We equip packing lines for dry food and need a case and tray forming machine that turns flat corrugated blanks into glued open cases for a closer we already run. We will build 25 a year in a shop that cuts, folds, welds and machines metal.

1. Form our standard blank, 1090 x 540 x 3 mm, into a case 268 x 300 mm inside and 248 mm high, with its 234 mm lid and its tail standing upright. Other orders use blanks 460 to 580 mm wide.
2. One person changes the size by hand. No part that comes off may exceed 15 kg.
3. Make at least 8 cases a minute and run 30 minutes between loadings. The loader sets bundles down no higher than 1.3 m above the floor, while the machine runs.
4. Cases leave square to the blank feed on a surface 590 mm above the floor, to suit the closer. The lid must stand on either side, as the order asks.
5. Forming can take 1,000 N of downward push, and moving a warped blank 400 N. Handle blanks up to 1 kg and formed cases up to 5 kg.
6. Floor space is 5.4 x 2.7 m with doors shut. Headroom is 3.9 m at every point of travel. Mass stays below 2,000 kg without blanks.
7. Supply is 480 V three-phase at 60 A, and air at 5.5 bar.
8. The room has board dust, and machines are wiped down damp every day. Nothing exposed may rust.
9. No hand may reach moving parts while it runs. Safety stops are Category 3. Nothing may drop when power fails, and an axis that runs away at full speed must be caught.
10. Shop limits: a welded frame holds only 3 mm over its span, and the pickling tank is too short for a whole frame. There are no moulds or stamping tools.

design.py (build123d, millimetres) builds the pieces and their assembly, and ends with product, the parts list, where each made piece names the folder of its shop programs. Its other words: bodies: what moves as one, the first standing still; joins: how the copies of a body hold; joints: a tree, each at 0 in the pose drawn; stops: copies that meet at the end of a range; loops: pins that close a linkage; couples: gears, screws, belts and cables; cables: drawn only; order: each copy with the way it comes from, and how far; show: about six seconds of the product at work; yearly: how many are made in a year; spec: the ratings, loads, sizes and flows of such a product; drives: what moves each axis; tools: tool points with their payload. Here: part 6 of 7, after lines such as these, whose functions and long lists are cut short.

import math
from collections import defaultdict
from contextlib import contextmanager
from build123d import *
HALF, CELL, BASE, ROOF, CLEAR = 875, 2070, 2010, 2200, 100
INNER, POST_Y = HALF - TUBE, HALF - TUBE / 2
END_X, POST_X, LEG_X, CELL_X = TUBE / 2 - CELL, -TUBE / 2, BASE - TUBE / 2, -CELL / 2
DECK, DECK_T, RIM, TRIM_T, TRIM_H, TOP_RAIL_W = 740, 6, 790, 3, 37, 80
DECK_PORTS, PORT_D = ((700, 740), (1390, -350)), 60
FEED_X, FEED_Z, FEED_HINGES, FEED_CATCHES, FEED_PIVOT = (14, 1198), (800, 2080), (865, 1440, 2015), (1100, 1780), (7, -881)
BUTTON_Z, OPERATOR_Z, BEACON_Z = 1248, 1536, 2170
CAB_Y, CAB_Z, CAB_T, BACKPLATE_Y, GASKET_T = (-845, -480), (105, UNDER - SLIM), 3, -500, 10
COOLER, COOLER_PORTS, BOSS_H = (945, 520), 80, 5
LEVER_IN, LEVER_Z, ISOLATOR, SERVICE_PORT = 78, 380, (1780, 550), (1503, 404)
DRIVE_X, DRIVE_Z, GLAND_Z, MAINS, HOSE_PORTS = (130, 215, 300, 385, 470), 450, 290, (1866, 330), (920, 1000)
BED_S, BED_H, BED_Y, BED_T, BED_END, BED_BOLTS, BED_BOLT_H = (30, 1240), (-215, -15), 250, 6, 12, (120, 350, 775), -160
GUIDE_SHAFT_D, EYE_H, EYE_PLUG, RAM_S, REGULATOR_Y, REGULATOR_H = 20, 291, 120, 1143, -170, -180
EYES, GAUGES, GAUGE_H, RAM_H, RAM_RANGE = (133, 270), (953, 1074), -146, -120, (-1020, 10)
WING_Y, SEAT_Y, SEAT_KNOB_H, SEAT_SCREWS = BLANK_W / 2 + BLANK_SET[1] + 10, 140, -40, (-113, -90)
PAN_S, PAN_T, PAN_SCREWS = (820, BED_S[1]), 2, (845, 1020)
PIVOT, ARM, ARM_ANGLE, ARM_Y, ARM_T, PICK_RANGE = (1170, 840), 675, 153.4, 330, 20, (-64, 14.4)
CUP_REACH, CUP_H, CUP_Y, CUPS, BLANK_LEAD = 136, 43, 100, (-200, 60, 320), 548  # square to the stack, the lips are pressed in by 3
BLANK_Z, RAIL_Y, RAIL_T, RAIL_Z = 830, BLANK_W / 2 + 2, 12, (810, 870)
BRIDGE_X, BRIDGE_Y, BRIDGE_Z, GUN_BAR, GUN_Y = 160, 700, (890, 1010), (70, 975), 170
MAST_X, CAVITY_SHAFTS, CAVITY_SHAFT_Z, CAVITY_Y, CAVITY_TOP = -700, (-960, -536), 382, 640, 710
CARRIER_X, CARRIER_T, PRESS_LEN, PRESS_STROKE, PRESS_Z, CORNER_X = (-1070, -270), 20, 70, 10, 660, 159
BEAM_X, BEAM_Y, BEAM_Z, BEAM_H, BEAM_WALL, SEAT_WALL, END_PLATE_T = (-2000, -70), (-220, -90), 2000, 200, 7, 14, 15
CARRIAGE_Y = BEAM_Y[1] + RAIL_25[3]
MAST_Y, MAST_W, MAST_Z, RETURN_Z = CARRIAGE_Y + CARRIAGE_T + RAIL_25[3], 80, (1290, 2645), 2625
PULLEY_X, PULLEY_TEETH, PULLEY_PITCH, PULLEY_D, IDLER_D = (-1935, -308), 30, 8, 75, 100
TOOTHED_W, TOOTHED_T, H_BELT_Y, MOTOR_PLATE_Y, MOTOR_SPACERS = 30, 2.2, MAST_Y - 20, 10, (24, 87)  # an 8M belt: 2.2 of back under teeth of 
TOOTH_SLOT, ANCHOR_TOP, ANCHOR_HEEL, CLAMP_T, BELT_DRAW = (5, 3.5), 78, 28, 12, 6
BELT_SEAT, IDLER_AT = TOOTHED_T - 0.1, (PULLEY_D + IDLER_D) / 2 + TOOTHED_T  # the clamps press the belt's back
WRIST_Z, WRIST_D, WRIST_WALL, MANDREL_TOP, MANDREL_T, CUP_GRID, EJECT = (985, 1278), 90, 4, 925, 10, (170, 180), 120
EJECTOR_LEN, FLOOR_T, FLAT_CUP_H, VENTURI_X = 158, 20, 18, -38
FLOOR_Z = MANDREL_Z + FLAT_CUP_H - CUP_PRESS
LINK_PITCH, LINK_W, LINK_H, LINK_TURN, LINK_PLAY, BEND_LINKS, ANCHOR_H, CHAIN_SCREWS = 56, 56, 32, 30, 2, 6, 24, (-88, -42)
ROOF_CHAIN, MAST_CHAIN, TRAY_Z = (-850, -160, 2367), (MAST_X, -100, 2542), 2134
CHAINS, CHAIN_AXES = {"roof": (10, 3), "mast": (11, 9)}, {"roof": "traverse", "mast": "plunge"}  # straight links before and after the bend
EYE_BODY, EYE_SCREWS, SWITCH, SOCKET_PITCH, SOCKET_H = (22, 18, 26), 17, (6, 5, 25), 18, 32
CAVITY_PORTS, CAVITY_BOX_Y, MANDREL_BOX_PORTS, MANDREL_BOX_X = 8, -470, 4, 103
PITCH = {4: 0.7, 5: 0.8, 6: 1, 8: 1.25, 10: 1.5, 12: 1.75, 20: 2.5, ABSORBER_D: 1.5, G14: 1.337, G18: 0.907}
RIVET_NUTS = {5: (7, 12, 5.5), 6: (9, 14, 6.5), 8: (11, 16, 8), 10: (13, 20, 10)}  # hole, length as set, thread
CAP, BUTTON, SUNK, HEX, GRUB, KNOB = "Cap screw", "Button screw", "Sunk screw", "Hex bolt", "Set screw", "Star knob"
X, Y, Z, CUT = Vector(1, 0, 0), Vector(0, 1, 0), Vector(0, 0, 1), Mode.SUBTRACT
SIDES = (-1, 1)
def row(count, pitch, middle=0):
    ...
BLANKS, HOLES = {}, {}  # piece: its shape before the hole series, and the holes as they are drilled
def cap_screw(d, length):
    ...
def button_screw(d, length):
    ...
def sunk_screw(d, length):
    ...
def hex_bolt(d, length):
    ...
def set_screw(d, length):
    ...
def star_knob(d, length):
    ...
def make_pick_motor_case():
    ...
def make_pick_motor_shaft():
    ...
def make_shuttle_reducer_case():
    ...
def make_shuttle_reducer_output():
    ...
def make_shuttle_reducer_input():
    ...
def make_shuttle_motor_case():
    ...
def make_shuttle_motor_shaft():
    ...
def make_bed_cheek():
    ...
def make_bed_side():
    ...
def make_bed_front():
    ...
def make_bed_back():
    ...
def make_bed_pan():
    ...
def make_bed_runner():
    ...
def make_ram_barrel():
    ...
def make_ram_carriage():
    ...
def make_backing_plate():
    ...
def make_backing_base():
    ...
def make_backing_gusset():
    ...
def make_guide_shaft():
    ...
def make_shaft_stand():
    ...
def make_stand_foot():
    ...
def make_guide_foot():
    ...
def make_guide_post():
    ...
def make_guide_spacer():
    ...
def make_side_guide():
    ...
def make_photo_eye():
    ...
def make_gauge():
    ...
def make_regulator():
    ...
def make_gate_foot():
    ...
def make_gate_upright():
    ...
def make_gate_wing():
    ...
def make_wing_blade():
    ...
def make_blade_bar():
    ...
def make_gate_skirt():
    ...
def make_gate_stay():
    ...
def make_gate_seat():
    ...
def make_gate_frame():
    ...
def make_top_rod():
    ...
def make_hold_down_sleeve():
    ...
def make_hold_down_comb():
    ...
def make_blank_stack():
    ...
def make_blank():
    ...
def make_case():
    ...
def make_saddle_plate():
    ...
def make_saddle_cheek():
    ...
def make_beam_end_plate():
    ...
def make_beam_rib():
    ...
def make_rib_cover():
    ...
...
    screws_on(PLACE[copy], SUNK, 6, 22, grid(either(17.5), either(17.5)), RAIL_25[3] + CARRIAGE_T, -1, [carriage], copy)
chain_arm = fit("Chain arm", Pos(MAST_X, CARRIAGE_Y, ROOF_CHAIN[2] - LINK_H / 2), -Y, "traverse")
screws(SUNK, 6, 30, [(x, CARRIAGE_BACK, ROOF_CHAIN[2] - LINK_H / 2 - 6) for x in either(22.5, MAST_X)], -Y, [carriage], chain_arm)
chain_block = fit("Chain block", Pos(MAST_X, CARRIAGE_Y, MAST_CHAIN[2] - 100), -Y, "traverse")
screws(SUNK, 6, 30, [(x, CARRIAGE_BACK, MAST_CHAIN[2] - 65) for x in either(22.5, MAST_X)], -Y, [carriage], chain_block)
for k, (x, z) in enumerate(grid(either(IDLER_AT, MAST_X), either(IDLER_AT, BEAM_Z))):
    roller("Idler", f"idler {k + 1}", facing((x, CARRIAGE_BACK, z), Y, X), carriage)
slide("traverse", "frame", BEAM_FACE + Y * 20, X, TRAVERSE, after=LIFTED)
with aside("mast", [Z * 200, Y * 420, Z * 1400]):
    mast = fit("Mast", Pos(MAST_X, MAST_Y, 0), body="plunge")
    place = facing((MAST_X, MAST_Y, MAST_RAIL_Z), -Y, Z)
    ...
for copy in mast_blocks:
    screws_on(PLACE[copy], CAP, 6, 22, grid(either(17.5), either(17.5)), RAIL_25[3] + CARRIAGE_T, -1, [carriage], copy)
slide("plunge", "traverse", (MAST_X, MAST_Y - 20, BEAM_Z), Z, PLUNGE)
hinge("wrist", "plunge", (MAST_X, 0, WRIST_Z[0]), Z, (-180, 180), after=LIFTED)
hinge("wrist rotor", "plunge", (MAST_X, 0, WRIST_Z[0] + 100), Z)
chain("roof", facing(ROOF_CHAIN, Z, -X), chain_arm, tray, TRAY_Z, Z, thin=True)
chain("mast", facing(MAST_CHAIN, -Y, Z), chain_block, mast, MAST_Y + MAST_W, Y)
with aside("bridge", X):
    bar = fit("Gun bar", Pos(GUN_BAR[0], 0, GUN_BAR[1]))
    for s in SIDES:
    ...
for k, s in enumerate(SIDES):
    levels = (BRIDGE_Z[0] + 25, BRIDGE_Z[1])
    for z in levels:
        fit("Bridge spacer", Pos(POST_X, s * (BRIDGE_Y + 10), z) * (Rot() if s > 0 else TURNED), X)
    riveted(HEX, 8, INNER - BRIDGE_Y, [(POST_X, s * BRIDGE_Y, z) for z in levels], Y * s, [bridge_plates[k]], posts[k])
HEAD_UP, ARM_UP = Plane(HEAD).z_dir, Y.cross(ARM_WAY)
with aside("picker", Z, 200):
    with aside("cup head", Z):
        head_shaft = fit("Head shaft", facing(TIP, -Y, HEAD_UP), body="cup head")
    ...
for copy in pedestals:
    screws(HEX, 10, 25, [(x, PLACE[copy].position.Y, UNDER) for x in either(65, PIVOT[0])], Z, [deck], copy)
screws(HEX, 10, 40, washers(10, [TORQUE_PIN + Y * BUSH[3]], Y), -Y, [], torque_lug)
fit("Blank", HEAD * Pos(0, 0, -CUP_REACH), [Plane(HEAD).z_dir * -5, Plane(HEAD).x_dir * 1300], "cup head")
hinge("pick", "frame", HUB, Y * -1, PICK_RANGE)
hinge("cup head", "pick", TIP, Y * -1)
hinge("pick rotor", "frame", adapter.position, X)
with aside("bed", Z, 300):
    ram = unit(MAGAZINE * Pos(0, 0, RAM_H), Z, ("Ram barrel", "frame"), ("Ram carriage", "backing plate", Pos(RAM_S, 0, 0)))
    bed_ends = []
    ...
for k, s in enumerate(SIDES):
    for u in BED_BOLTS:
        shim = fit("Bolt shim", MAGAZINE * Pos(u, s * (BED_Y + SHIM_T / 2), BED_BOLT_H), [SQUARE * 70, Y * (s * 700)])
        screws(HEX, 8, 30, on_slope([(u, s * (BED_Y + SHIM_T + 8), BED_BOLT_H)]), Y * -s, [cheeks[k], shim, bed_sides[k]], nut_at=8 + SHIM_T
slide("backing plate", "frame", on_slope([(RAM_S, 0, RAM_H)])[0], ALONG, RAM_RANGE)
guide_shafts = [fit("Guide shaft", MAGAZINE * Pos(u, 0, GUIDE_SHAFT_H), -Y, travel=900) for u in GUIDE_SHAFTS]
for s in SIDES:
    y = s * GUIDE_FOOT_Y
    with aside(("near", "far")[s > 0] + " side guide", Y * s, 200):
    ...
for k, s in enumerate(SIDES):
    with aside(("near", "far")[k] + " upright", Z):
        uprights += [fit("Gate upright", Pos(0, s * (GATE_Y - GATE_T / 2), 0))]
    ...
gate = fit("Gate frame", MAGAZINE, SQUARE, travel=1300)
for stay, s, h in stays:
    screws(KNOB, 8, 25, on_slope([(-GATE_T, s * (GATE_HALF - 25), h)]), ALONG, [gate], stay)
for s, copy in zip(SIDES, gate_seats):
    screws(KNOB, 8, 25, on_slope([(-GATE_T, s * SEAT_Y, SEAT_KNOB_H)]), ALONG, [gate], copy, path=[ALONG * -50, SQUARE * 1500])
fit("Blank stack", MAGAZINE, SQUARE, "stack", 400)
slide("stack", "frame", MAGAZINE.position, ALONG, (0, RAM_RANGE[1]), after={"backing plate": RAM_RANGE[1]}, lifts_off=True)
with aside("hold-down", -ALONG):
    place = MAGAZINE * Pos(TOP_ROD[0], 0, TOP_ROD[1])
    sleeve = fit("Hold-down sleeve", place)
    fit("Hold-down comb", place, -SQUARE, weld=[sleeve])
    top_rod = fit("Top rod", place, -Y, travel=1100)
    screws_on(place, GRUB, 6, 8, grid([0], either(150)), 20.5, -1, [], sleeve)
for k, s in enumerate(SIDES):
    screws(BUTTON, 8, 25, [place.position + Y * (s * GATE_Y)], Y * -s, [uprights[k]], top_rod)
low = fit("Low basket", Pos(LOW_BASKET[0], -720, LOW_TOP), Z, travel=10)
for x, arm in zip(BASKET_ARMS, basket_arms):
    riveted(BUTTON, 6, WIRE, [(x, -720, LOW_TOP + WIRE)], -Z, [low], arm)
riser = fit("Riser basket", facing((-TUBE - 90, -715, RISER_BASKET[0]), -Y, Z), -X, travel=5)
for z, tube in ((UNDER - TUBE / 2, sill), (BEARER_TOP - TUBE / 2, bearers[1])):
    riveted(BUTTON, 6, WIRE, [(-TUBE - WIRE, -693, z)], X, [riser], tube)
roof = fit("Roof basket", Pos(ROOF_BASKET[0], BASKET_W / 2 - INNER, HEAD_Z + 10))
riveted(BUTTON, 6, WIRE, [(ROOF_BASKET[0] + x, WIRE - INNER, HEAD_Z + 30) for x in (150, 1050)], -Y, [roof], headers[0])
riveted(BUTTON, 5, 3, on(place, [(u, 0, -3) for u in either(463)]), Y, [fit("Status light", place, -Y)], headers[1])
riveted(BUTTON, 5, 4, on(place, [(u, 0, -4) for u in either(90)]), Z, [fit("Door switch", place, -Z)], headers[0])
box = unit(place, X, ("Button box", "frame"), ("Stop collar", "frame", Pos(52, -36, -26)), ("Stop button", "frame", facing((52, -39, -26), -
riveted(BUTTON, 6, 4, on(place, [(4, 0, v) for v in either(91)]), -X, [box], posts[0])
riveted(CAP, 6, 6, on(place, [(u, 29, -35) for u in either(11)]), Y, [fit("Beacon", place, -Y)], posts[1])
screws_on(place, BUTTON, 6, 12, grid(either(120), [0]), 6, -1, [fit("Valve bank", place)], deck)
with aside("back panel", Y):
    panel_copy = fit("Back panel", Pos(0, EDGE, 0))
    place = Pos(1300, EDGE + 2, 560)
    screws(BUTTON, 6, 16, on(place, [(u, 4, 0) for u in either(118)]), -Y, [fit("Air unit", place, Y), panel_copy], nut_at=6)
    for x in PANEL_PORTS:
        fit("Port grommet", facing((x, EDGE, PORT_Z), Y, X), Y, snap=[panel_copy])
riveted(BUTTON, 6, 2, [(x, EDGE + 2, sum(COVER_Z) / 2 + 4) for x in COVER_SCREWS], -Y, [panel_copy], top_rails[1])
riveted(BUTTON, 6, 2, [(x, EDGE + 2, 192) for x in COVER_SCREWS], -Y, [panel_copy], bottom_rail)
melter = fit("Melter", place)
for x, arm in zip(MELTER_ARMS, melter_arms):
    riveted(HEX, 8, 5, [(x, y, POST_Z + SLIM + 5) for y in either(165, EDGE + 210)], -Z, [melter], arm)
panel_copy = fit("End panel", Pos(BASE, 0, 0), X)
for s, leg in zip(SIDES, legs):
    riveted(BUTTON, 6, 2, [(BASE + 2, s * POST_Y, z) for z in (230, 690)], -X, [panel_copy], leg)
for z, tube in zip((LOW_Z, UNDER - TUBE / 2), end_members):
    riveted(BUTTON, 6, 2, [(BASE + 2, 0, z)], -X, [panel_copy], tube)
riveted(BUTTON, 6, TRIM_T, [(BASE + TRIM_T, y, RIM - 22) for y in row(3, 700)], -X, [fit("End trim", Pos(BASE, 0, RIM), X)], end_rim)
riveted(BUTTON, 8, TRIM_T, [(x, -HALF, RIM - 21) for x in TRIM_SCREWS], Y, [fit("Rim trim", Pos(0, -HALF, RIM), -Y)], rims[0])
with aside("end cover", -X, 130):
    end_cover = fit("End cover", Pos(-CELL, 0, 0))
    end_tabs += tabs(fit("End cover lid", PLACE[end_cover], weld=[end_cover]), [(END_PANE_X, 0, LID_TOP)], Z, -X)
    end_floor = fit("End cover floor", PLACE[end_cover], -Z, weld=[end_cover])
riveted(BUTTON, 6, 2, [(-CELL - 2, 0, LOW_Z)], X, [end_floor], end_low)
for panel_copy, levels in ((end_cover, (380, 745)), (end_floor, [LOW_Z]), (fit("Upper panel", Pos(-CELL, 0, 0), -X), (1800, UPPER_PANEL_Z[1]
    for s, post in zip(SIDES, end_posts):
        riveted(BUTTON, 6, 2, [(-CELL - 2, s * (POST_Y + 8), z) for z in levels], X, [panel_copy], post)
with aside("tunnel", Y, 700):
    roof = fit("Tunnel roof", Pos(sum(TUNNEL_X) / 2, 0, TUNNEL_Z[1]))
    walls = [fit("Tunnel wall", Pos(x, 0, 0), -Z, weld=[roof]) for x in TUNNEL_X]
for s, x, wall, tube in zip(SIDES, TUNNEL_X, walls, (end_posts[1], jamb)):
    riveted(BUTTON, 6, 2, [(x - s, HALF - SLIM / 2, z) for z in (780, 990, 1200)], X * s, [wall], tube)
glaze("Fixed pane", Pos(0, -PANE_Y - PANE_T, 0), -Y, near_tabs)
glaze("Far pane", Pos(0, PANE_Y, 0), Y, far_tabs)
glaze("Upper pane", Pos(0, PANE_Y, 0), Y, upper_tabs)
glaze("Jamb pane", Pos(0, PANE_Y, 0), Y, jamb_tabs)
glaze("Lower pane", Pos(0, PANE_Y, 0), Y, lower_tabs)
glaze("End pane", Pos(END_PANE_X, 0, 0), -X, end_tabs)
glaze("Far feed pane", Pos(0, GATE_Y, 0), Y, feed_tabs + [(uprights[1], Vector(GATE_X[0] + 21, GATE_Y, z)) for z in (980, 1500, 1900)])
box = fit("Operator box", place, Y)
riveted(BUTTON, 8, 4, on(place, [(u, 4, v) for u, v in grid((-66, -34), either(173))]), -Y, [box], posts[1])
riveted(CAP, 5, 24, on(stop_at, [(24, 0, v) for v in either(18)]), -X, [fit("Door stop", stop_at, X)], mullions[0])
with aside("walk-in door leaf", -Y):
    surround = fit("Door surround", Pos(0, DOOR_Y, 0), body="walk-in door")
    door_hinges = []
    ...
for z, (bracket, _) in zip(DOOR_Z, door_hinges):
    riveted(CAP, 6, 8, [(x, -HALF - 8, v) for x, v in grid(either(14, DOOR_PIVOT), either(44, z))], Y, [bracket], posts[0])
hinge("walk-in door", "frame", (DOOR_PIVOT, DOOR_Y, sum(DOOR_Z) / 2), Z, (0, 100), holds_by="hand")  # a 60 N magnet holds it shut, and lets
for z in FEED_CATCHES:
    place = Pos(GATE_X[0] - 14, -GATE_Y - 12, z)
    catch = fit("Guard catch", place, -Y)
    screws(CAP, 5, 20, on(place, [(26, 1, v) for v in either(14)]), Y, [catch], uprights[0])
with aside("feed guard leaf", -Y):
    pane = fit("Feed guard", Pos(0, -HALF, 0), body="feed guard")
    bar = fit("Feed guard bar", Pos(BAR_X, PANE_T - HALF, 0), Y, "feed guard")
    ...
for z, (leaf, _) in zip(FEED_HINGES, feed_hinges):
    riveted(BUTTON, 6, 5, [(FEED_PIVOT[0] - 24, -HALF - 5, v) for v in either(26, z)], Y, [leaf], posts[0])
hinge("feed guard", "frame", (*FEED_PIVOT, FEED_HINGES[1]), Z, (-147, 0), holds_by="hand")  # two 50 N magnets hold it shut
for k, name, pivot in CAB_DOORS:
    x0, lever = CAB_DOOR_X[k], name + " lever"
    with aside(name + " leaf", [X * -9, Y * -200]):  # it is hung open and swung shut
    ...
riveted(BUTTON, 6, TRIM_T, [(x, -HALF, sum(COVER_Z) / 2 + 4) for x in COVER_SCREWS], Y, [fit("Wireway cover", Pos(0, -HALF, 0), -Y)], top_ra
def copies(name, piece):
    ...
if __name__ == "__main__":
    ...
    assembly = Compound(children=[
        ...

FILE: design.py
        *copies("Pick motor case", make_pick_motor_case()),  # Pick motor case
        *copies("Pick motor shaft", make_pick_motor_shaft()),  # Pick motor shaft
        *copies("Shuttle reducer case", make_shuttle_reducer_case()),  # Shuttle reducer case
        *copies("Shuttle reducer output", make_shuttle_reducer_output()),  # Shuttle reducer output
        *copies("Shuttle reducer input", make_shuttle_reducer_input()),  # Shuttle reducer input
        *copies("Shuttle motor case", make_shuttle_motor_case()),  # Shuttle motor case
        *copies("Shuttle motor shaft", make_shuttle_motor_shaft()),  # Shuttle motor shaft
        *copies("Bed cheek", make_bed_cheek()),  # Bed cheek
        *copies("Bed side", make_bed_side()),  # Bed side
        *copies("Bed front", make_bed_front()),  # Bed front
        *copies("Bed back", make_bed_back()),  # Bed back
        *copies("Bed pan", make_bed_pan()),  # Bed pan
        *copies("Bed runner", make_bed_runner()),  # Bed runner
        *copies("Ram barrel", make_ram_barrel()),  # Ram barrel
        *copies("Ram carriage", make_ram_carriage()),  # Ram carriage
        *copies("Backing plate", make_backing_plate()),  # Backing plate
        *copies("Backing base", make_backing_base()),  # Backing base
        *copies("Backing gusset", make_backing_gusset()),  # Backing gusset
        *copies("Guide shaft", make_guide_shaft()),  # Guide shaft
        *copies("Shaft stand", make_shaft_stand()),  # Shaft stand
        *copies("Stand foot", make_stand_foot()),  # Stand foot
        *copies("Guide foot", make_guide_foot()),  # Guide foot
        *copies("Guide post", make_guide_post()),  # Guide post
        *copies("Guide spacer", make_guide_spacer()),  # Guide spacer
        *copies("Side guide", make_side_guide()),  # Side guide
        *copies("Photo-eye", make_photo_eye()),  # Photo-eye
        *copies("Gauge", make_gauge()),  # Gauge
        *copies("Regulator", make_regulator()),  # Regulator
        *copies("Gate foot", make_gate_foot()),  # Gate foot
        *copies("Gate upright", make_gate_upright()),  # Gate upright
        *copies("Gate wing", make_gate_wing()),  # Gate wing
        *copies("Wing blade", make_wing_blade()),  # Wing blade
        *copies("Blade bar", make_blade_bar()),  # Blade bar
        *copies("Gate skirt", make_gate_skirt()),  # Gate skirt
        *copies("Gate stay", make_gate_stay()),  # Gate stay
        *copies("Gate seat", make_gate_seat()),  # Gate seat
        *copies("Gate frame", make_gate_frame()),  # Gate frame
        *copies("Top rod", make_top_rod()),  # Top rod
        *copies("Hold-down sleeve", make_hold_down_sleeve()),  # Hold-down sleeve
        *copies("Hold-down comb", make_hold_down_comb()),  # Hold-down comb
        *copies("Blank stack", make_blank_stack()),  # Blank stack
        *copies("Blank", make_blank()),  # Blank
        *copies("Case", make_case()),  # Case
        *copies("Saddle plate", make_saddle_plate()),  # Saddle plate
        *copies("Saddle cheek", make_saddle_cheek()),  # Saddle cheek
        *copies("Beam end plate", make_beam_end_plate()),  # Beam end plate
        *copies("Beam rib", make_beam_rib()),  # Beam rib
        *copies("Rib cover", make_rib_cover()),  # Rib cover
        *copies("Beam shim", make_beam_shim()),  # Beam shim
        *copies("Beam", make_beam()),  # Beam
        *copies("Beam rail", make_beam_rail()),  # Beam rail
        *copies("Beam block", make_beam_block()),  # Beam block
        *copies("Carriage", make_carriage()),  # Carriage
        *copies("Beam striker", make_beam_striker()),  # Beam striker
        *copies("Mast striker", make_mast_striker()),  # Mast striker
        *copies("Stop block", make_stop_block()),  # Stop block
        *copies("Axis buffer", make_axis_buffer()),  # Axis buffer
        *copies("Shock absorber", make_shock_absorber()),  # Shock absorber
        *copies("Overtravel switch", make_overtravel_switch()),  # Overtravel switch
        *copies("Overtravel flag", make_overtravel_flag()),  # Overtravel flag
        *copies("Idler", make_idler()),  # Idler
        *copies("Return pulley", make_return_pulley()),  # Return pulley
        *copies("Idler sleeve", make_idler_sleeve()),  # Idler sleeve
        *copies("Idler spacer", make_idler_spacer()),  # Idler spacer
        *copies("Washer M8", make_washer_m8()),  # Washer M8
        *copies("Washer M10", make_washer_m10()),  # Washer M10
        *copies("Idler bearing outer", make_idler_bearing_outer()),  # Idler bearing outer
        *copies("Idler bearing inner", make_idler_bearing_inner()),  # Idler bearing inner
        *copies("Motor plate", make_motor_plate()),  # Motor plate
        *copies("Motor spacer", make_motor_spacer()),  # Motor spacer
        *copies("Gantry pulley", make_gantry_pulley()),  # Gantry pulley
        *copies("Pulley cover", make_pulley_cover()),  # Pulley cover
        *copies("Gantry reducer case", make_gantry_reducer_case()),  # Gantry reducer case
        *copies("Gantry reducer output", make_gantry_reducer_output()),  # Gantry reducer output
        *copies("Gantry reducer input", make_gantry_reducer_input()),  # Gantry reducer input
        *copies("Gantry motor case", make_gantry_motor_case()),  # Gantry motor case
        *copies("Gantry motor shaft", make_gantry_motor_shaft()),  # Gantry motor shaft
        *copies("Mast", make_mast()),  # Mast
        *copies("Mast rail", make_mast_rail()),  # Mast rail
        *copies("Mast block", make_mast_block()),  # Mast block
        *copies("Mast hood", make_mast_hood()),  # Mast hood
        *copies("Belt anchor", make_belt_anchor()),  # Belt anchor
        *copies("Belt clamp", make_belt_clamp()),  # Belt clamp
        *copies("Mast foot", make_mast_foot()),  # Mast foot
        *copies("Wrist plug", make_wrist_plug()),  # Wrist plug
        *copies("Wrist sleeve", make_wrist_sleeve()),  # Wrist sleeve
        *copies("Wrist nose", make_wrist_nose()),  # Wrist nose
        *copies("Wrist reducer case", make_wrist_reducer_case()),  # Wrist reducer case
        *copies("Wrist reducer output", make_wrist_reducer_output()),  # Wrist reducer output
        *copies("Wrist reducer input", make_wrist_reducer_input()),  # Wrist reducer input
        *copies("Wrist motor case", make_wrist_motor_case()),  # Wrist motor case
        *copies("Wrist motor shaft", make_wrist_motor_shaft()),  # Wrist motor shaft
        *copies("Mandrel hub", make_mandrel_hub()),  # Mandrel hub
        *copies("Hub dowel", make_hub_dowel()),  # Hub dowel
        *copies("Mandrel dowel", make_mandrel_dowel()),  # Mandrel dowel
        *copies("Mandrel top", make_mandrel_top()),  # Mandrel top
        *copies("Mandrel floor", make_mandrel_floor()),  # Mandrel floor
        *copies("Mandrel cup", make_mandrel_cup()),  # Mandrel cup
        *copies("Venturi", make_venturi()),  # Venturi
        *copies("Ejector cylinder", make_ejector_cylinder()),  # Ejector cylinder
        *copies("Ejector piston", make_ejector_piston()),  # Ejector piston
        *copies("Ejector end switch", make_ejector_end_switch()),  # Ejector end switch
        *copies("Mandrel side", make_mandrel_side()),  # Mandrel side
        *copies("Mandrel end", make_mandrel_end()),  # Mandrel end
        *copies("Chain tray", make_chain_tray()),  # Chain tray
        *copies("Chain arm", make_chain_arm()),  # Chain arm
        *copies("Chain block", make_chain_block()),  # Chain block
        *copies("Chain end", make_chain_end()),  # Chain end
        *copies("Chain link", make_chain_link()),  # Chain link
        *copies("Chain anchor", make_chain_anchor()),  # Chain anchor
        *copies("Lock nut M4", make_lock_nut_m4()),  # Lock nut M4
        *copies("Lock nut M6", make_lock_nut_m6()),  # Lock nut M6
        *copies("Lock nut M8", make_lock_nut_m8()),  # Lock nut M8
        *copies("Lock nut M10", make_lock_nut_m10()),  # Lock nut M10
        *copies("Rivet nut M5", make_rivet_nut_m5()),  # Rivet nut M5
        *copies("Rivet nut M6", make_rivet_nut_m6()),  # Rivet nut M6
        *copies("Rivet nut M8", make_rivet_nut_m8()),  # Rivet nut M8
        *copies("Rivet nut M10", make_rivet_nut_m10()),  # Rivet nut M10
        *copies("Button screw M4x10", button_screw(4, 10)),  # Button screw M4x10
        *copies("Button screw M4x16", button_screw(4, 16)),  # Button screw M4x16
        *copies("Button screw M5x12", button_screw(5, 12)),  # Button screw M5x12
        *copies("Button screw M5x16", button_screw(5, 16)),  # Button screw M5x16
        *copies("Button screw M5x20", button_screw(5, 20)),  # Button screw M5x20
        *copies("Button screw M5x30", button_screw(5, 30)),  # Button screw M5x30
        *copies("Button screw M5x35", button_screw(5, 35)),  # Button screw M5x35
        *copies("Button screw M6x8", button_screw(6, 8)),  # Button screw M6x8
        *copies("Button screw M6x10", button_screw(6, 10)),  # Button screw M6x10
        *copies("Button screw M6x12", button_screw(6, 12)),  # Button screw M6x12
        *copies("Button screw M6x16", button_screw(6, 16)),  # Button screw M6x16
        *copies("Button screw M6x20", button_screw(6, 20)),  # Button screw M6x20
        *copies("Button screw M6x25", button_screw(6, 25)),  # Button screw M6x25
        *copies("Button screw M6x30", button_screw(6, 30)),  # Button screw M6x30
        *copies("Button screw M8x20", button_screw(8, 20)),  # Button screw M8x20
        *copies("Button screw M8x25", button_screw(8, 25)),  # Button screw M8x25
        *copies("Cap screw M4x12", cap_screw(4, 12)),  # Cap screw M4x12
        *copies("Cap screw M4x20", cap_screw(4, 20)),  # Cap screw M4x20
        *copies("Cap screw M5x16", cap_screw(5, 16)),  # Cap screw M5x16
        *copies("Cap screw M5x20", cap_screw(5, 20)),  # Cap screw M5x20
        *copies("Cap screw M5x40", cap_screw(5, 40)),  # Cap screw M5x40
        *copies("Cap screw M5x60", cap_screw(5, 60)),  # Cap screw M5x60
        *copies("Cap screw M6x16", cap_screw(6, 16)),  # Cap screw M6x16
        *copies("Cap screw M6x20", cap_screw(6, 20)),  # Cap screw M6x20
        *copies("Cap screw M6x22", cap_screw(6, 22)),  # Cap screw M6x22
        *copies("Cap screw M6x25", cap_screw(6, 25)),  # Cap screw M6x25
        *copies("Cap screw M6x30", cap_screw(6, 30)),  # Cap screw M6x30
        *copies("Cap screw M6x35", cap_screw(6, 35)),  # Cap screw M6x35
        *copies("Cap screw M6x55", cap_screw(6, 55)),  # Cap screw M6x55
        *copies("Cap screw M6x70", cap_screw(6, 70)),  # Cap screw M6x70
        *copies("Cap screw M6x140", cap_screw(6, 140)),  # Cap screw M6x140
        *copies("Cap screw M8x25", cap_screw(8, 25)),  # Cap screw M8x25
        *copies("Cap screw M8x30", cap_screw(8, 30)),  # Cap screw M8x30
        *copies("Cap screw M8x40", cap_screw(8, 40)),  # Cap screw M8x40
        *copies("Cap screw M8x55", cap_screw(8, 55)),  # Cap screw M8x55
        *copies("Cap screw M8x130", cap_screw(8, 130)),  # Cap screw M8x130
        *copies("Cap screw M8x200", cap_screw(8, 200)),  # Cap screw M8x200
        *copies("Cap screw M10x55", cap_screw(10, 55)),  # Cap screw M10x55
        *copies("Hex bolt M8x20", hex_bolt(8, 20)),  # Hex bolt M8x20
        *copies("Hex bolt M8x25", hex_bolt(8, 25)),  # Hex bolt M8x25
        *copies("Hex bolt M8x30", hex_bolt(8, 30)),  # Hex bolt M8x30
        *copies("Hex bolt M8x50", hex_bolt(8, 50)),  # Hex bolt M8x50
        *copies("Hex bolt M8x100", hex_bolt(8, 100)),  # Hex bolt M8x100
        *copies("Hex bolt M10x25", hex_bolt(10, 25)),  # Hex bolt M10x25
        *copies("Hex bolt M10x35", hex_bolt(10, 35)),  # Hex bolt M10x35
        *copies("Hex bolt M10x40", hex_bolt(10, 40)),  # Hex bolt M10x40
        *copies("Hex bolt M10x80", hex_bolt(10, 80)),  # Hex bolt M10x80
        *copies("Hex bolt M12x30", hex_bolt(12, 30)),  # Hex bolt M12x30
        *copies("Set screw M6x6", set_screw(6, 6)),  # Set screw M6x6
        *copies("Set screw M6x8", set_screw(6, 8)),  # Set screw M6x8
        *copies("Set screw M8x8", set_screw(8, 8)),  # Set screw M8x8
        *copies("Set screw M8x12", set_screw(8, 12)),  # Set screw M8x12
        *copies("Star knob M8x20", star_knob(8, 20)),  # Star knob M8x20
        *copies("Star knob M8x25", star_knob(8, 25)),  # Star knob M8x25
        *copies("Star knob M8x45", star_knob(8, 45)),  # Star knob M8x45
        *copies("Sunk screw M4x12", sunk_screw(4, 12)),  # Sunk screw M4x12
        *copies("Sunk screw M4x20", sunk_screw(4, 20)),  # Sunk screw M4x20
        *copies("Sunk screw M5x20", sunk_screw(5, 20)),  # Sunk screw M5x20
        *copies("Sunk screw M5x30", sunk_screw(5, 30)),  # Sunk screw M5x30
        *copies("Sunk screw M6x22", sunk_screw(6, 22)),  # Sunk screw M6x22
        *copies("Sunk screw M6x25", sunk_screw(6, 25)),  # Sunk screw M6x25
        *copies("Sunk screw M6x30", sunk_screw(6, 30)),  # Sunk screw M6x30
        *copies("Sunk screw M6x35", sunk_screw(6, 35)),  # Sunk screw M6x35
        *copies("Sunk screw M8x30", sunk_screw(8, 30)),  # Sunk screw M8x30
        *copies("Sunk screw M12x40", sunk_screw(12, 40)),  # Sunk screw M12x40
    ])

SS, AL = "stainless steel 304", "aluminium 6061-T6"
BRUSHED, POLISHED, ANODISED, GROUND, BLACK, MOTOR = "brushed stainless steel", "polished stainless steel", "aluminium", "ground steel", "black plastic", "black paint"
DOOR_HINGE, FEED_HINGE = "tube door hinge for 32 tube, stainless, with stop at 100 degrees", "butt hinge 82 x 76, stainless"
PIVOT_HINGE, LEVER = "weld-on pivot hinge, high-strength stainless, with a track for a stop pin, 70 N m at the stop", "lever handle with lock, detents and cam tongue, IP66"
ISOLATOR_HANDLE, STATION = "padlockable rotary door handle for a main switch, IP66", "button station with two-channel emergency stop and lit reset button, 24 V"
PRESS_CYLINDER, RAM = "guided compact air cylinder, bore 32, stroke 10, stainless rods and plate, with two end switches 24 V", "guided rodless air cylinder, bore 32, stroke 1030"
EJECTOR, BUFFER = "guided air cylinder with long rods, double acting, bore 32, stroke 120, stainless rods and plate, with two end switches 24 V and a piloted check valve at its lower port", "urethane stop roller 26 x 42, bonded to a steel core, bore 8.5"
TORQUE_BUSH = "rubber-metal bush 30 x 20, core 10.5 x 24"
OPERATOR = "operator station 430 x 320 x 180, stainless, with 10-inch touch panel and two-channel emergency stop, 24 V 1 A"
BELT_BEARING, PICK_BEARING = "oval flanged bearing unit FL205, thermoplastic with stainless insert and sleeves for M10, shaft 25", "oval flanged bearing unit FL207, thermoplastic with stainless insert and sleeves for M12, shaft 35"
BELT_MOTOR = "worm gear motor 480 V 0.37 kW, 20:1, stainless hollow shaft 25 with keyway"
SHUTTLE_GUIDE, BEAM_GUIDE, MAST_GUIDE = "hard-chromed profile rail and carriage 20, 1410 long, 17.8 kN", "hard-chromed profile rail and two carriages 25, 1360 long, 26.5 kN", "hard-chromed profile rail and two carriages 25, 1200 long, 26.5 kN"
PICK_REDUCER, PICK_SERVO = "right-angle planetary reducer 30:1, nickel-plated hollow shaft 35, 450 N m peak", "servo motor 480 V 2 kW, 6.4 N m, 3000 rpm, spring brake 24 V, absolute encoder"
SHUTTLE_REDUCER, SHUTTLE_SERVO = "planetary reducer 90, 5:1, nickel-plated shaft", "servo motor 480 V 1 kW, 3.2 N m, 3000 rpm, absolute encoder"
GANTRY_REDUCER, GANTRY_SERVO = "planetary reducer 120, 5:1, nickel-plated shaft", "servo motor 480 V 2.5 kW, 8 N m, 3000 rpm, spring brake 24 V, absolute encoder"
WRIST_REDUCER, WRIST_SERVO = "planetary reducer 60, 20:1, nickel-plated flange output 40 on taper rollers, 110 N m tilting, 2400 N axial", "servo motor 480 V 0.4 kW, 1.3 N m, 3000 rpm, absolute encoder"
CHAIN = "energy chain 56 x 32, pitch 56, radius 105"
STANDARDS = {CAP: "ISO4762", BUTTON: "ISO7380", SUNK: "ISO10642", HEX: "ISO4017", GRUB: "ISO4026"}
BELT_TURN = 360 / (PULLEY_TEETH * PULLEY_PITCH)  # degrees of a drive pulley for each mm of belt


def made(material, finish=None):
    return {"material": material, "finish": finish or {SS: BRUSHED, AL: ANODISED, "PC": "clear", "acetal (POM)": "white plastic"}[material]}


def bought(name, grams=None, finish=None, material=None, stud=None, **more):
    entry = {"bought": name, "grams": grams, "finish": finish, "material": material, **more}
    if stud:
        entry["threads"] = [{"male": True, "d": stud[0], "pitch": PITCH[stud[0]], "from": [0, 0, 0], "to": [0, 0, -stud[1]]}]
    return {key: value for key, value in entry.items() if value}


def fastener(kind, d, length):
    if kind == KNOB:
        return bought(f"star knob 40 with stud M{d} x {length}", 25 + length // 3, BLACK, "PA6-GF30", (d, length))
    return bought(f"{STANDARDS[kind]} M{d}x{length}", finish=POLISHED, material=SS)


def blind_nut(d):
    hole, length, thread = RIVET_NUTS[d]
    threads = [{"male": False, "d": d, "pitch": PITCH[d], "from": [0, 0, thread - length], "to": [0, 0, -length]}]
    return bought(f"blind rivet nut M{d}, countersunk, stainless, sheet 2 to 4", round(0.002 * hole * hole * length, 1), POLISHED, SS, threads=threads)


def listed(pieces):
    """Gives each made piece its folder, and each bought one its tapped holes."""
    for name, entry in pieces.items():
        if "bought" not in entry:
            entry["folder"] = name.lower().replace(" ", "_").replace("-", "_")
        elif tapped := [h for h in HOLES.get(name, []) if "tap" in h]:
            entry["threads"] = [{"male": False, "d": h["tap"], "pitch": PITCH[h["tap"]], "from": list(h["at"]), "to": list(h["at"] + h["along"] * h["thread"])} for h in tapped]
    return pieces


def at_work(*moves):
    now, show = defaultdict(float), []
    rolling = {pin: (name, k) for pin, (name, k) in CHAIN_PINS.items() if any(link_turn(name, k, goal.get(CHAIN_AXES[name], 0) * n / 8) != link_turn(name, k, 0) for _, goal in moves for n in range(9))}
    for seconds, goal in moves:
        count = max([1] + [math.ceil(abs(goal[axis] - now[axis]) / (2 * LINK_PITCH)) for axis in CHAIN_AXES.values() if axis in goal])
        for n in range(count):
            for axis in goal:
                now[axis] += (goal[axis] - now[axis]) / (count - n)
            links = {pin: link_turn(name, k, now[CHAIN_AXES[name]]) - link_turn(name, k, 0) for pin, (name, k) in rolling.items()}
            show.append({"move": {joint: round(value, 2) for joint, value in {**{axis: now[axis] for axis in goal}, **links}.items()}, "seconds": round(seconds / count, 3), "steady": count > 1})
    return show

def branches(body):
    """The joints as a tree, each after the one that carries it."""
    return [joint for first in JOINTS if first["on"] == body for joint in (first, *branches(first["moves"]))]


def drive(joint, by, rated, peak, speed, **more):
    return {"joint": joint, "by": by, "rated": rated, "peak": peak, "speed": speed, **more}


def geared(rotor, output, ratio, servo):
    return {"follows": rotor, "drive": output, "ratio": ratio, "between": [servo[2], servo[1]], "unit": True}


def run(d, finish, *way):
    """A cable through corner points, with bends of four diameters, but at least 45, where there is room; a body's name holds for the points after it."""
    body, stops = "frame", []
    for item in way:
        if isinstance(item, str):
            body = item
        else:
            stops.append((body, Vector(item)))
    legs = [b - a for (_, a), (_, b) in zip(stops, stops[1:])]
    through = [(*stops[0], legs[0])]
    for k, (body, corner) in enumerate(stops[1:-1]):
        before, after = legs[k], legs[k + 1]
        room = min(before.length * (0.48 if k else 0.9), after.length * (0.48 if k < len(legs) - 2 else 0.9))
        back = min(max(4 * d, 45) * math.tan(math.radians(before.get_angle(after)) / 2), room)
        through += [(body, corner - before.normalized() * back, before), (body, corner + after.normalized() * back, after)] if back > 2 else [(body, corner, after)]
    through.append((*stops[-1], legs[-1]))
    return {"d": d, "finish": finish, "through": [[body, [round(v, 1) for v in p], [round(v, 3) for v in heading.normalized()]] for body, p, heading in through]}


def h_belt(y):
    """One strand of the gantry's open belt: from the mast's foot round both drive pulleys and the return pulley, and back."""
    r, i, (left, right) = (PULLEY_D + TOOTHED_T) / 2, IDLER_AT, PULLEY_X
    foot, low, high = MAST_Z[0] + ANCHOR_HEEL + 2, BEAM_Z - r, BEAM_Z + r
    way = [("plunge", MAST_X - r, foot, Z), ("traverse", MAST_X - r, BEAM_Z - i, Z), ("traverse", MAST_X - i, low, -X),
           ("frame", left, low, -X), ("left pulley", left - r, BEAM_Z, Z), ("frame", left, high, X), ("traverse", MAST_X - i, high, X), ("traverse", MAST_X - r, BEAM_Z + i, Z),
           ("plunge", MAST_X - r, RETURN_Z, Z), ("plunge", MAST_X, RETURN_Z + r, X), ("plunge", MAST_X + r, RETURN_Z, -Z), ("traverse", MAST_X + r, BEAM_Z + i, -Z), ("traverse", MAST_X + i, high, X),
           ("frame", right, high, X), ("right pulley", right + r, BEAM_Z, -Z), ("frame", right, low, -X), ("traverse", MAST_X + i, low, -X), ("traverse", MAST_X + r, BEAM_Z - i, -Z), ("plunge", MAST_X + r, foot, -Z)]
    return {"d": TOOTHED_T, "finish": "black rubber", "through": [[body, [x, y, z], list(heading)] for body, x, z, heading in way]}


def in_chain(name, lane, layer):
    return [item for body, place in LINK_BODIES[name] for item in (body, on(place, [(0, lane, layer)])[0])]


def to_carriage(lane, layer, x):
    """From the roof basket through the roof chain, and on to x; layer: how far it lies outside the chain's middle."""
    roof = in_chain("roof", lane, layer)
    roof = [item for body, point in zip(roof[-2::-2], roof[::-2]) for item in (body, point)]
    y, z = roof[1].Y, roof[1].Z
    return [(-1056 - lane, -735, 2130 - layer), (-1056 - lane, -400, 2130 - layer), (-1056 - lane, y, z), *roof, "traverse", (x, y, ROOF_CHAIN[2] + layer)]


def to_mast(lane, layer=0):
    """Through both chains and down the back of the mast."""
    mast = in_chain("mast", lane, layer)
    x = mast[1].X
    return [*to_carriage(lane, layer, x), (x, MAST_CHAIN[1] - layer, 2440), *mast, "plunge", (x, mast[-1].Y, mast[-1].Z - 150)]


def to_trip_switch(k, *way):
    """An overtravel switch's lead: from its drive up the riser, through the roof chain and down the carriage's edge, to which it is tied."""
    gap, y, z = 6 * k, -755, ROOF_CHAIN[2] - 8
    roof = to_carriage(gap - 14, -8, MAST_X - 50)
    return run(4, POWER, *left_entry(9 + k, plug(DRIVE_X[k], 225, 425)), (-205 - gap, y, 290 - gap), (-205 - gap, y, 2166 - gap), (roof[0][0], y, 2166 - gap), *roof[1:],
               (MAST_X - 26 + gap, roof[-1][1], z), (MAST_X - 26 + gap, -105 + gap, z), (MAST_X - 45, -75 + 2 * gap, z), (MAST_X - 38, CARRIAGE_Y - 4 + 2 * gap, z - 60), (MAST_X - 38, CARRIAGE_Y - 4 + 2 * gap, BEAM_Z + 205), *way)


def left_entry(hole, goal):
    """From a plug in the cabinet out through the entry in its side."""
    y, z = -705 + row(4, 21)[hole // 3], GLAND_Z + row(3, 22)[hole % 3]
    return [*lead_out(goal, y, z, -1), (-70, y, z)]


def rear_entry(hole, goal):
    x, z = 945 + row(3, 22)[hole % 3], GLAND_Z + row(4, 21)[hole // 3]
    return [*lead_out(goal, -660 - 14 * (hole % 3), z, 1), (x, -660 - 14 * (hole % 3), z), (x, -400, z)]


def lead_out(goal, y, z, toward):
    x, front, level = goal
    return [goal, (x, -815, level), (x, -815, z), (x, y, z)] if level > z + 60 else [goal, (x, y, level), (x + 60 * toward, y, z)]


def rising(x, top):
    return [(x, -735, 290), (x, -735, top)]


def to_wrist(k):
    """A tube from the valve bank up the riser and through both chains; it hangs behind the wrist with slack for half a turn each way."""
    lane, gap = 4.5 - 8.5 * k, 9 * k
    return [*from_bank(k, 515 - gap), (-150, 515 - gap, 758), (-150, 515 - gap, 380 + gap), (-150, -726 - gap, 380 + gap), (-149, -726 - gap, 2165), (-900, -718, 2150 - gap), *to_mast(lane),
            (MAST_X + lane, 109, 1255 - gap), (MAST_X - 105, 40, 1195 - 2 * gap), (MAST_X - 70, 90, 1085 - 2 * gap), "wrist", (MAST_X + 85 - gap, 90 + gap, 975)]


def to_cavity_box(port, *way):
    """A sensor's lead: its way ends under the cavity or beside the belt, and it rises to its socket."""
    mouth, over = CAVITY_SOCKETS[port]
    last = Vector(way[-1])
    return run(4, YELLOW, *way, (over.X, last.Y, last.Z), (over.X, over.Y, last.Z), over, mouth)


def switch_lead(copy, reach):
    """The end of a switch's lead, and a point that far out from its cylinder."""
    return on(PLACE[copy], [(0, SWITCH[1] + v, 0) for v in (0, reach)])


def from_mandrel_box(port, y):
    """Down through a hole in the mandrel's top."""
    mouth, over = MANDREL_SOCKETS[port]
    return ["wrist", mouth, over + Z * (6 * port), (MAST_X + 85, y, over.Z + 6 * port)]


def from_bank(port, y):
    return [(460 + 12 * port, 615, 758), (460 + 12 * port, y, 758)]


def jumper(d, a, b, finish="black rubber"):
    """A lead between two plugs in the cabinet."""
    return run(d, finish, a, (a[0], -790, a[2]), (b[0], -790, b[2]), b)


def plug(x, depth, z):
    return (x, BACKPLATE_Y - depth - 12, z)


ORANGE, YELLOW, BLUE, POWER, HOSE, GREEN = "orange rubber", "yellow rubber", "#6aa8e8 plastic", "black rubber", "#4a5cb0 rubber", "#8cb428 plastic"
DRIVE_PLUGS, PLC, RELAY = [plug(x, 225, DRIVE_Z - 75) for x in DRIVE_X], plug(725, 130, 472), plug(1150, 115, 498)
TERMINALS = [plug(x, 45, 235) for x in row(6, 40, 470)]
ARM_EDGE = ARM_UP * 52 - Y * (ARM_Y + ARM_T / 2)
CUP_PORTS = [on(HEAD, [(u, s * CUP_Y, CUP_H - CUP_REACH + h) for h in (44, 135)]) for s in SIDES for u in CUPS]
MANDREL_PORTS = [Vector(MAST_X + u, v, FLOOR_Z + FLOOR_T + 18) for u, v in cup_points]
VENTURI = Vector(MAST_X + VENTURI_X, 0, FLOOR_Z + FLOOR_T + 25)
(BANK_X, BANK_Y), (GATE_PORT_X, GATE_PORT_Y) = DECK_PORTS

# Supply, all. 480 V three-phase, 60 A: mains cable > fused main switch > breakers > two safety contactors > five servo drives (25 A breaker; 12 A together) and the inverter (1.5 A); the melter (5 A) has its own breaker.
# Earth: the mains core ends on a stud of its own in the cabinet, which is welded to the frame; each door has a braid, and motors and melter an earth core from the terminal rails.
# 24 V, 20 A from the power supply through fuse terminals: controller 2 A, touch panel 1 A, three brakes 3 A, heat exchanger 2 A, valves 1 A, lamps 1 A, sensors 0.5 A. The cabinet loses 500 W and stands 12 K over the room.
# Each servo has one hybrid cable (power, brake, encoder) to its drive: drives 1 and 2 the gantry, 3 the wrist through both chains, 4 the picker, 5 the shuttle. The inverter feeds the belt's gearmotor.
# Twelve more inputs watch the process. Through the cavity's sensor box and its trunk lead: eyes for a blank before the guns, a blank over the cavity, a case left in the cavity, a case set down on the belt and a back-up at the belt's end,
# and both ends of each press, whose two switches share a plug. Through the mandrel's box and a lead in both chains: the venturi's vacuum switch and both ends of the ejector.
# The guns fire only on a blank; the shuttle feeds only an empty cavity; the mandrel plunges only on a blank with the presses open, travels only with vacuum or with the ejector home, and sets down only on a free belt.
# The belt stands from the set-down until the mandrel is back at its travel height. A back-up pauses the cycle; a signal that is missing stops it and lights the beacon.
# Two overtravel switches on the carriage, one for each gantry axis, open at a flag as a striker presses into its absorbers, or when a lead breaks. They go through the roof chain to limit inputs of drives 1 and 2,
# and from drive to drive: either switch makes both drives brake, close their spring brakes and take their torque off. After a reset the drives only creep away from that end, which their absolute encoders tell.
# Air: 5.5 bar through lockout, filter, regulator and dump valve to the melter's pump and the valve bank; two tubes to each cylinder, a vacuum tube to the picker's cups, and one to the mandrel's own venturi.
# The ram goes back at 1.5 bar, 120 N, through the bank's regulator plate. The ejector's check valve takes its pilot air from the tube that drives it out. Tubes branch at tees that are not drawn
CABLES = [
    *[h_belt(y) for y in row(13, TOOTHED_T, H_BELT_Y)],  # one open belt 8M, 30 wide, with steel cords; its back is drawn as round strands
    run(12, ORANGE, *left_entry(0, DRIVE_PLUGS[0]), *rising(-220, 2169), (-1935, -735, 2169), (-1935, -735, 1700), (-1935, 470, 1700), (-1935, 470, 2180), (-1935, 316, 2180), (-1935, 316, 2086)),
    run(12, ORANGE, *left_entry(1, DRIVE_PLUGS[1]), *rising(-203, 2169), (-378, -716, 2169), (-378, -300, 2169), (-330, 316, 2180), (-330, 316, 2086)),
    run(10, "red rubber", *left_entry(2, DRIVE_PLUGS[2]), *rising(-186, 2160), (-900, -735, 2160), *to_mast(14), (MAST_X + 14, 109, 1240), (MAST_X + 80, 60, 1165), (MAST_X + 80, -100, 1165), (MAST_X, -100, 1165), (MAST_X, -40, 1165)),
    run(6, YELLOW, *left_entry(3, TERMINALS[0]), *rising(-172, 2060), (-260, -765, 2070), (-600, -765, 2070), (-660, -845, 2070), (-740, -845, 2070)),  # door switch
    run(6, YELLOW, *left_entry(4, TERMINALS[1]), (-162, -756, 290), (-162, -756, 1110), (52, -756, 1110), (52, -POST_Y, 1110), (52, -POST_Y, BUTTON_Z - 80)),  # emergency stop
    run(6, POWER, *left_entry(5, TERMINALS[2]), *rising(-161, 2132), (-88, -700, 2132), (-88, 680, 2140), (-38, 680, 2140), (-38, INNER - 35, 2130), (-38, INNER - 35, BEACON_Z - 6)),  # beacon
    run(6, POWER, (-38, INNER - 35, BEACON_Z - 6), (-50, INNER - 35, 2135), (-150, INNER - 12, 2150), (CELL_X + 450, INNER - 12, 2150)),  # status light
    run(8, YELLOW, *left_entry(7, PLC), (-150, -735, 245), (CAVITY_SOCKETS[-1][1].X, -735, 245), (CAVITY_SOCKETS[-1][1].X, -735, 520), CAVITY_SOCKETS[-1][1] - Z * 140, *CAVITY_SOCKETS[-1][::-1]),  # the cavity's sensor box
    to_cavity_box(0, *BLANK_EYE, BLANK_EYE[1] - Z * 150),
    to_cavity_box(1, *CASE_EYE[0], CASE_EYE[0][1] - Z * 68),
    *[to_cavity_box(2 + (s < 0), *switch_lead(copy, 78 + 6 * k)) for s in SIDES for k, copy in enumerate(PRESS_SWITCHES[s])],
    to_cavity_box(4, *GUN_EYE, (GUN_EYE[1].X - 60, GUN_EYE[1].Y - 12, DECK + 3), (-150, GUN_EYE[1].Y - 12, DECK + 3), (-150, GUN_EYE[1].Y - 12, 542)),
    *[to_cavity_box(5 + k, *lead, lead[1] + X * 45, lead[1] + Vector(45, 0, 6 * k - 130), (lead[1].X + 45, -235, lead[1].Z + 6 * k - 130)) for k, lead in enumerate(BELT_EYE_PLUGS)],
    run(6, YELLOW, *left_entry(8, PLC), (-195, -760, 290), (-195, -760, 2145), (-900, -760, 2145), *to_mast(-8, 8), (MAST_X - 8, 118, 1228), (MAST_X - 105, 40, 1140), (MAST_X - 70, 90, 1030),
        "wrist", (MAST_X + MANDREL_BOX_X, 100, 1000), *MANDREL_SOCKETS[-1][::-1]),  # the mandrel's sensor box, with slack for half a turn each way
    *[run(4, YELLOW, *from_mandrel_box(k, -100 - 8 * k), (MAST_X + 85, -100 - 8 * k, 880), *switch_lead(copy, 35)[::-1]) for k, copy in enumerate(ejector[2:])],
    run(4, YELLOW, *from_mandrel_box(2, -80), (MAST_X + 85, -80, 835), "ejector", VENTURI + Vector(0, -70, 124), VENTURI + Vector(0, -15, 90), VENTURI + Vector(0, -15, 27)),  # vacuum switch, with a loop for the ejector's stroke
    to_trip_switch(0, *TRAVERSE_TRIP[::-1]),
    to_trip_switch(1, (PLUNGE_TRIP[1].X, CARRIAGE_Y + 8, BEAM_Z + 160), PLUNGE_TRIP[1] + Z * 160, *PLUNGE_TRIP[::-1]),
    run(10, POWER, *left_entry(6, plug(555, 170, 470)), (-150, -700, 250), (-1200, -700, 250), (-1200, -700, 470), (-1200, -250, 470), (-1408, -250, 470), (-1408, -250, 625), (-1408, -350, 625)),  # belt
    run(12, ORANGE, *rear_entry(0, DRIVE_PLUGS[3]), (BANK_X - 15, -300, 340), (BANK_X - 15, BANK_Y, 400), (BANK_X - 15, BANK_Y, 840), (866, BANK_Y, 840), (866, 616, 840)),  # picker
    run(12, ORANGE, *rear_entry(1, DRIVE_PLUGS[4]), (945, 260, 300), (1235, 260, 300), (1235, 260, 542), (1235, 153, 542)),  # shuttle
    run(8, POWER, *rear_entry(2, PLC), (BANK_X + 15, -300, 330), (BANK_X + 15, BANK_Y, 380), (BANK_X + 15, BANK_Y, 815), (BANK_X + 15, 660, 815), (BANK_X + 15, 660, 758), (670, 660, 758)),  # valve bank
    run(8, POWER, *rear_entry(3, TERMINALS[3]), (1285, -300, 290), (1285, 920, 290), (1060, 920, 400), (1060, 892, 700), (POST_X, 892, 700), (POST_X, 900, OPERATOR_Z - 159)),  # touch panel and its emergency stop
    run(12, POWER, *rear_entry(4, plug(1600, 75, 512)), (1305, -300, 312), (1305, 1180, 312), (750, 1180, 312)),  # melter
    run(6, POWER, *rear_entry(11, PLC), (1288, -300, 308), (1288, 1150, 308), (750, 1150, 308)),  # its ready contact
    run(6, POWER, *rear_entry(5, TERMINALS[4]), (1318, -300, 296), (1318, 985, 296), (1350, 985, 705), (1350, 912, 705), (1350, 912, 655)),  # dump valve
    *[run(5, YELLOW, *rear_entry(6 + k, (RELAY, TERMINALS[5])[k]), (GATE_PORT_X + 12 + 8 * k, GATE_PORT_Y + 4, 330), (GATE_PORT_X + 12 + 8 * k, GATE_PORT_Y + 4, 900), *on_slope([(u - 90, -WING_Y - 18, 8), (u, -WING_Y - 18, 30), (u, -RAIL_Y - 21, EYE_H - EYE_PLUG - 50), (u, -RAIL_Y - 21, EYE_H - EYE_PLUG)])) for k, u in enumerate(EYES)],
    run(5, YELLOW, *rear_entry(8, RELAY), (GATE_PORT_X, GATE_PORT_Y - 10, 340), (GATE_PORT_X, GATE_PORT_Y - 10, 760), (GATE_PORT_X, -780, 750), (1222, -800, 750), (1222, -838, 960), (1222, -838, 1040), (1222, -851, 1050), (1222, -851, FEED_CATCHES[0] - 25)),  # guard catches
    run(5, YELLOW, (1222, -851, FEED_CATCHES[0] + 25), (1222, -851, FEED_CATCHES[1] - 25)),
    *[run(5, POWER, *rear_entry(9 + k, PLC), (BANK_X, -300, 330 + 8 * k), (BANK_X, BANK_Y - 18 + 8 * k, 360), (BANK_X, BANK_Y - 18 + 8 * k, 770), (400, BANK_Y - 18 + 8 * k, 750), (120, 660 + 8 * k, 750), (120, 660 + 8 * k, 985), (120, s * GUN_Y, 985 - 8 * k), (GUN_BAR[0] + 25, s * GUN_Y, 995))
      for k, s in enumerate(SIDES)],  # the glue guns' solenoids
    run(24, POWER, (MAINS[0], 1100, 12), (MAINS[0], 500, 12), (MAINS[0], -100, MAINS[1]), (MAINS[0], -640, MAINS[1]), (ISOLATOR[0], -590, 430), (ISOLATOR[0], -570, ISOLATOR[1] - 45)),  # mains
    run(7, GREEN, (MAINS[0], -560, MAINS[1] - 12), (1680, -600, 200), (1680, -600, MAINS_EARTH.Z), MAINS_EARTH),  # its earth core
    run(7, GREEN, MAINS_EARTH, (1530, -600, MAINS_EARTH.Z), (1530, -620, 235), plug(1530, 45, 235)),
    *[run(5, GREEN, FRONT_EARTH[k], FRONT_EARTH[k] + Z * 40, FRONT_EARTH[k] + Vector(20, 60, 150), name, DOOR_EARTH[k] + Vector(0, 45, 150), DOOR_EARTH[k] + Z * 50, DOOR_EARTH[k]) for k, name, _ in CAB_DOORS],
    jumper(20, plug(1755, 110, 568), plug(1630, 75, 548)),  # main switch to breakers
    jumper(12, plug(1570, 75, 548), plug(1460, 110, 548)), jumper(12, plug(1460, 110, 512), plug(1390, 110, 512)), jumper(12, plug(1390, 110, 548), plug(DRIVE_X[4], 225, 525)),  # through both contactors to the drives
    *[jumper(12, plug(a + 12, 225, 525), plug(b - 12, 225, 525)) for a, b in zip(DRIVE_X, DRIVE_X[1:])], jumper(12, plug(DRIVE_X[4] + 12, 225, 525), plug(555, 170, 530)),  # from drive to drive, and to the inverter
    jumper(8, plug(1630, 75, 512), plug(1270, 127, 495)), jumper(8, plug(1270, 127, 545), plug(1340, 45, 235)), jumper(8, plug(1420, 45, 235), plug(586, 45, 235)),  # 24 V to both terminal rails
    jumper(8, plug(550, 45, 235), plug(780, 130, 528)), jumper(6, plug(1310, 45, 235), plug(1158, 115, 498)),  # supply and signals to the controller and the safety relay

    *[jumper(5, plug(1158, 115, 542), plug(x - 10, 110, 512)) for x in (1390, 1460)],  # the contactors' coils
    jumper(6, plug(1142, 115, 542), plug(DRIVE_X[4], 225, 475)), jumper(6, plug(670, 130, 528), plug(DRIVE_X[4], 225, 425)),  # safe torque off, and the bus
    *[jumper(8, plug(a + 12, 225, 475), plug(b - 12, 225, 475)) for a, b in zip(DRIVE_X, DRIVE_X[1:])], jumper(8, plug(DRIVE_X[4] + 12, 225, 475), plug(570, 170, 470)),  # both, and 24 V, from drive to drive
    run(5, POWER, plug(1380, 45, 235), (1380, -620, 235), (COOLER[0], -620, COOLER[1] - COOLER_PORTS), (COOLER[0], CAB_Y[1] + 4, COOLER[1] - COOLER_PORTS)),  # heat exchanger
    run(6, POWER, plug(790, 130, 472), (790, -760, 472), (1000, -760, 300), "right door", (1040, -835, SERVICE_PORT[1]), (SERVICE_PORT[0], -825, SERVICE_PORT[1]), (SERVICE_PORT[0], 20 - HALF, SERVICE_PORT[1])),  # programming port
    # Air
    run(18, BLUE, (1490, 1100, 9), (1490, 912, 9), (1490, 912, 560), (1405, 912, 560)),  # from the works' main
    run(12, BLUE, (1195, 912, 560), (1100, 912, 560), (1100, 960, 288), (1300, 960, 288), (1300, 790, 288), (BANK_X, BANK_Y + 16, 450), (BANK_X, BANK_Y + 16, 850), (560, BANK_Y + 40, 850), (560, BANK_Y + 40, 758), (560, 705, 758)),
    run(8, BLUE, (1100, 935, 430), (1100, 1120, 430), (775, 1120, 430)),  # to the melter's pump
    run(8, BLUE, *to_wrist(0), (MAST_X + 95, 100, 800), "ejector", VENTURI + Vector(-50, 115, 90), VENTURI + Vector(0, 70, 0), VENTURI + Y * 35),  # to the venturi, with a loop for the ejector's stroke
    run(8, BLUE, "ejector", VENTURI - Y * 35, VENTURI - Y * 90, MANDREL_PORTS[0] + Z * 20),  # its vacuum
    *[run(8, BLUE, *to_wrist(k), (MAST_X + 85 - 9 * k, 90 + 9 * k, z - 8), (MAST_X + 90, 0, z), (MAST_X + 36, 0, z)) for k, z in ((1, MANDREL_TOP - MANDREL_T - 12), (2, MANDREL_TOP - MANDREL_T - EJECTOR_LEN + 12))],  # ejector out and in
    *[run(8, BLUE, "ejector", MANDREL_PORTS[a], MANDREL_PORTS[a] + Z * 55, MANDREL_PORTS[b] + Z * 55, MANDREL_PORTS[b]) for a, b in ((3, 1), (1, 0), (0, 2))],
    *[run(8, BLUE, *from_bank(3 + k, 480 - 12 * k), (-175 - 12 * k, 480 - 12 * k, 758), (-175 - 12 * k, 480 - 12 * k, 440 + 12 * k), (-200 - 12 * k, -675, 440 + 12 * k), (-640, -663, z), (-733, -663, z)) for k, z in enumerate((473, 509))],  # to the manifold's two circuits
    *[run(8, BLUE, (-751 + a * 18, -663, z), (x, -663, max(z, 490)), (x, s * (RAIL_Y - depth), 530), (MAST_X, s * (RAIL_Y - depth), 530), (MAST_X, s * (RAIL_Y - depth), PRESS_Z - 36))
      for s, a, x, z, depth in ((-1, -1, -900, 473, 12), (1, -1, -885, 491, 12), (1, -1, -870, 509, 58), (-1, 1, -620, 527, 58))],  # both presses out and in
    run(8, BLUE, *from_bank(5, 456), (135, 456, 758), (135, 456, 955), (135, -GUN_Y, 955), (GUN_BAR[0] + 25, -GUN_Y, 955)), run(8, BLUE, (135, GUN_Y, 955), (GUN_BAR[0] + 25, GUN_Y, 955)),  # air for the guns
    run(8, BLUE, *from_bank(6, 440), (1330, 440, 752), (1330, -310, 752), (1260, -310, 800), (1260, -340, 915), "pick", HUB + ARM_EDGE, TIP + ARM_EDGE, "cup head", *on(HEAD, [(60, -220, 130), (CUPS[2], -CUP_Y, 130)]), CUP_PORTS[2][0]),
    *[run(8, BLUE, "cup head", *CUP_PORTS[a], *CUP_PORTS[b][::-1]) for a, b in ((0, 1), (1, 2), (2, 5), (5, 4), (4, 3))],
    *[run(8, BLUE, *from_bank(15 + k, 490 - 12 * k), (835 + 12 * k, 490 - 12 * k, 752), (835 + 12 * k, 680 - 12 * k, 748), (1400 - 12 * k, 680 - 12 * k, 752), (1400 - 12 * k, 210 - 12 * k, 752), *end) for k, end in enumerate((
        [(2000, 170, 830), *on_slope([(PAN_S[0] - 40, 0, REGULATOR_H - 12), (1000, REGULATOR_Y, REGULATOR_H - 6), (1100, REGULATOR_Y, REGULATOR_H), (BED_S[1] - BED_END - 40, REGULATOR_Y, REGULATOR_H)])],  # forward, through the regulator
        [(1520, 80, 756), *on_slope([(BED_S[0] + 25, 80, RAM_H - 15), (BED_S[0] + 25, 33, RAM_H - 15)])]))],  # back, for loading
    run(8, BLUE, *on_slope([(BED_S[1] - 32, REGULATOR_Y + 35, REGULATOR_H), (BED_S[1] - 32, -80, REGULATOR_H), (BED_S[1] - 24, -33, RAM_H - 15)])),
    *[run(6, BLUE, *on_slope([(u, 12 - BED_Y, GAUGE_H), (u, -210, GAUGE_H), end])) for u, end in zip(GAUGES, ((1000, REGULATOR_Y, REGULATOR_H - 6), (BED_S[1] - BED_END - 40, REGULATOR_Y - 25, REGULATOR_H)))],  # gauges before and after it
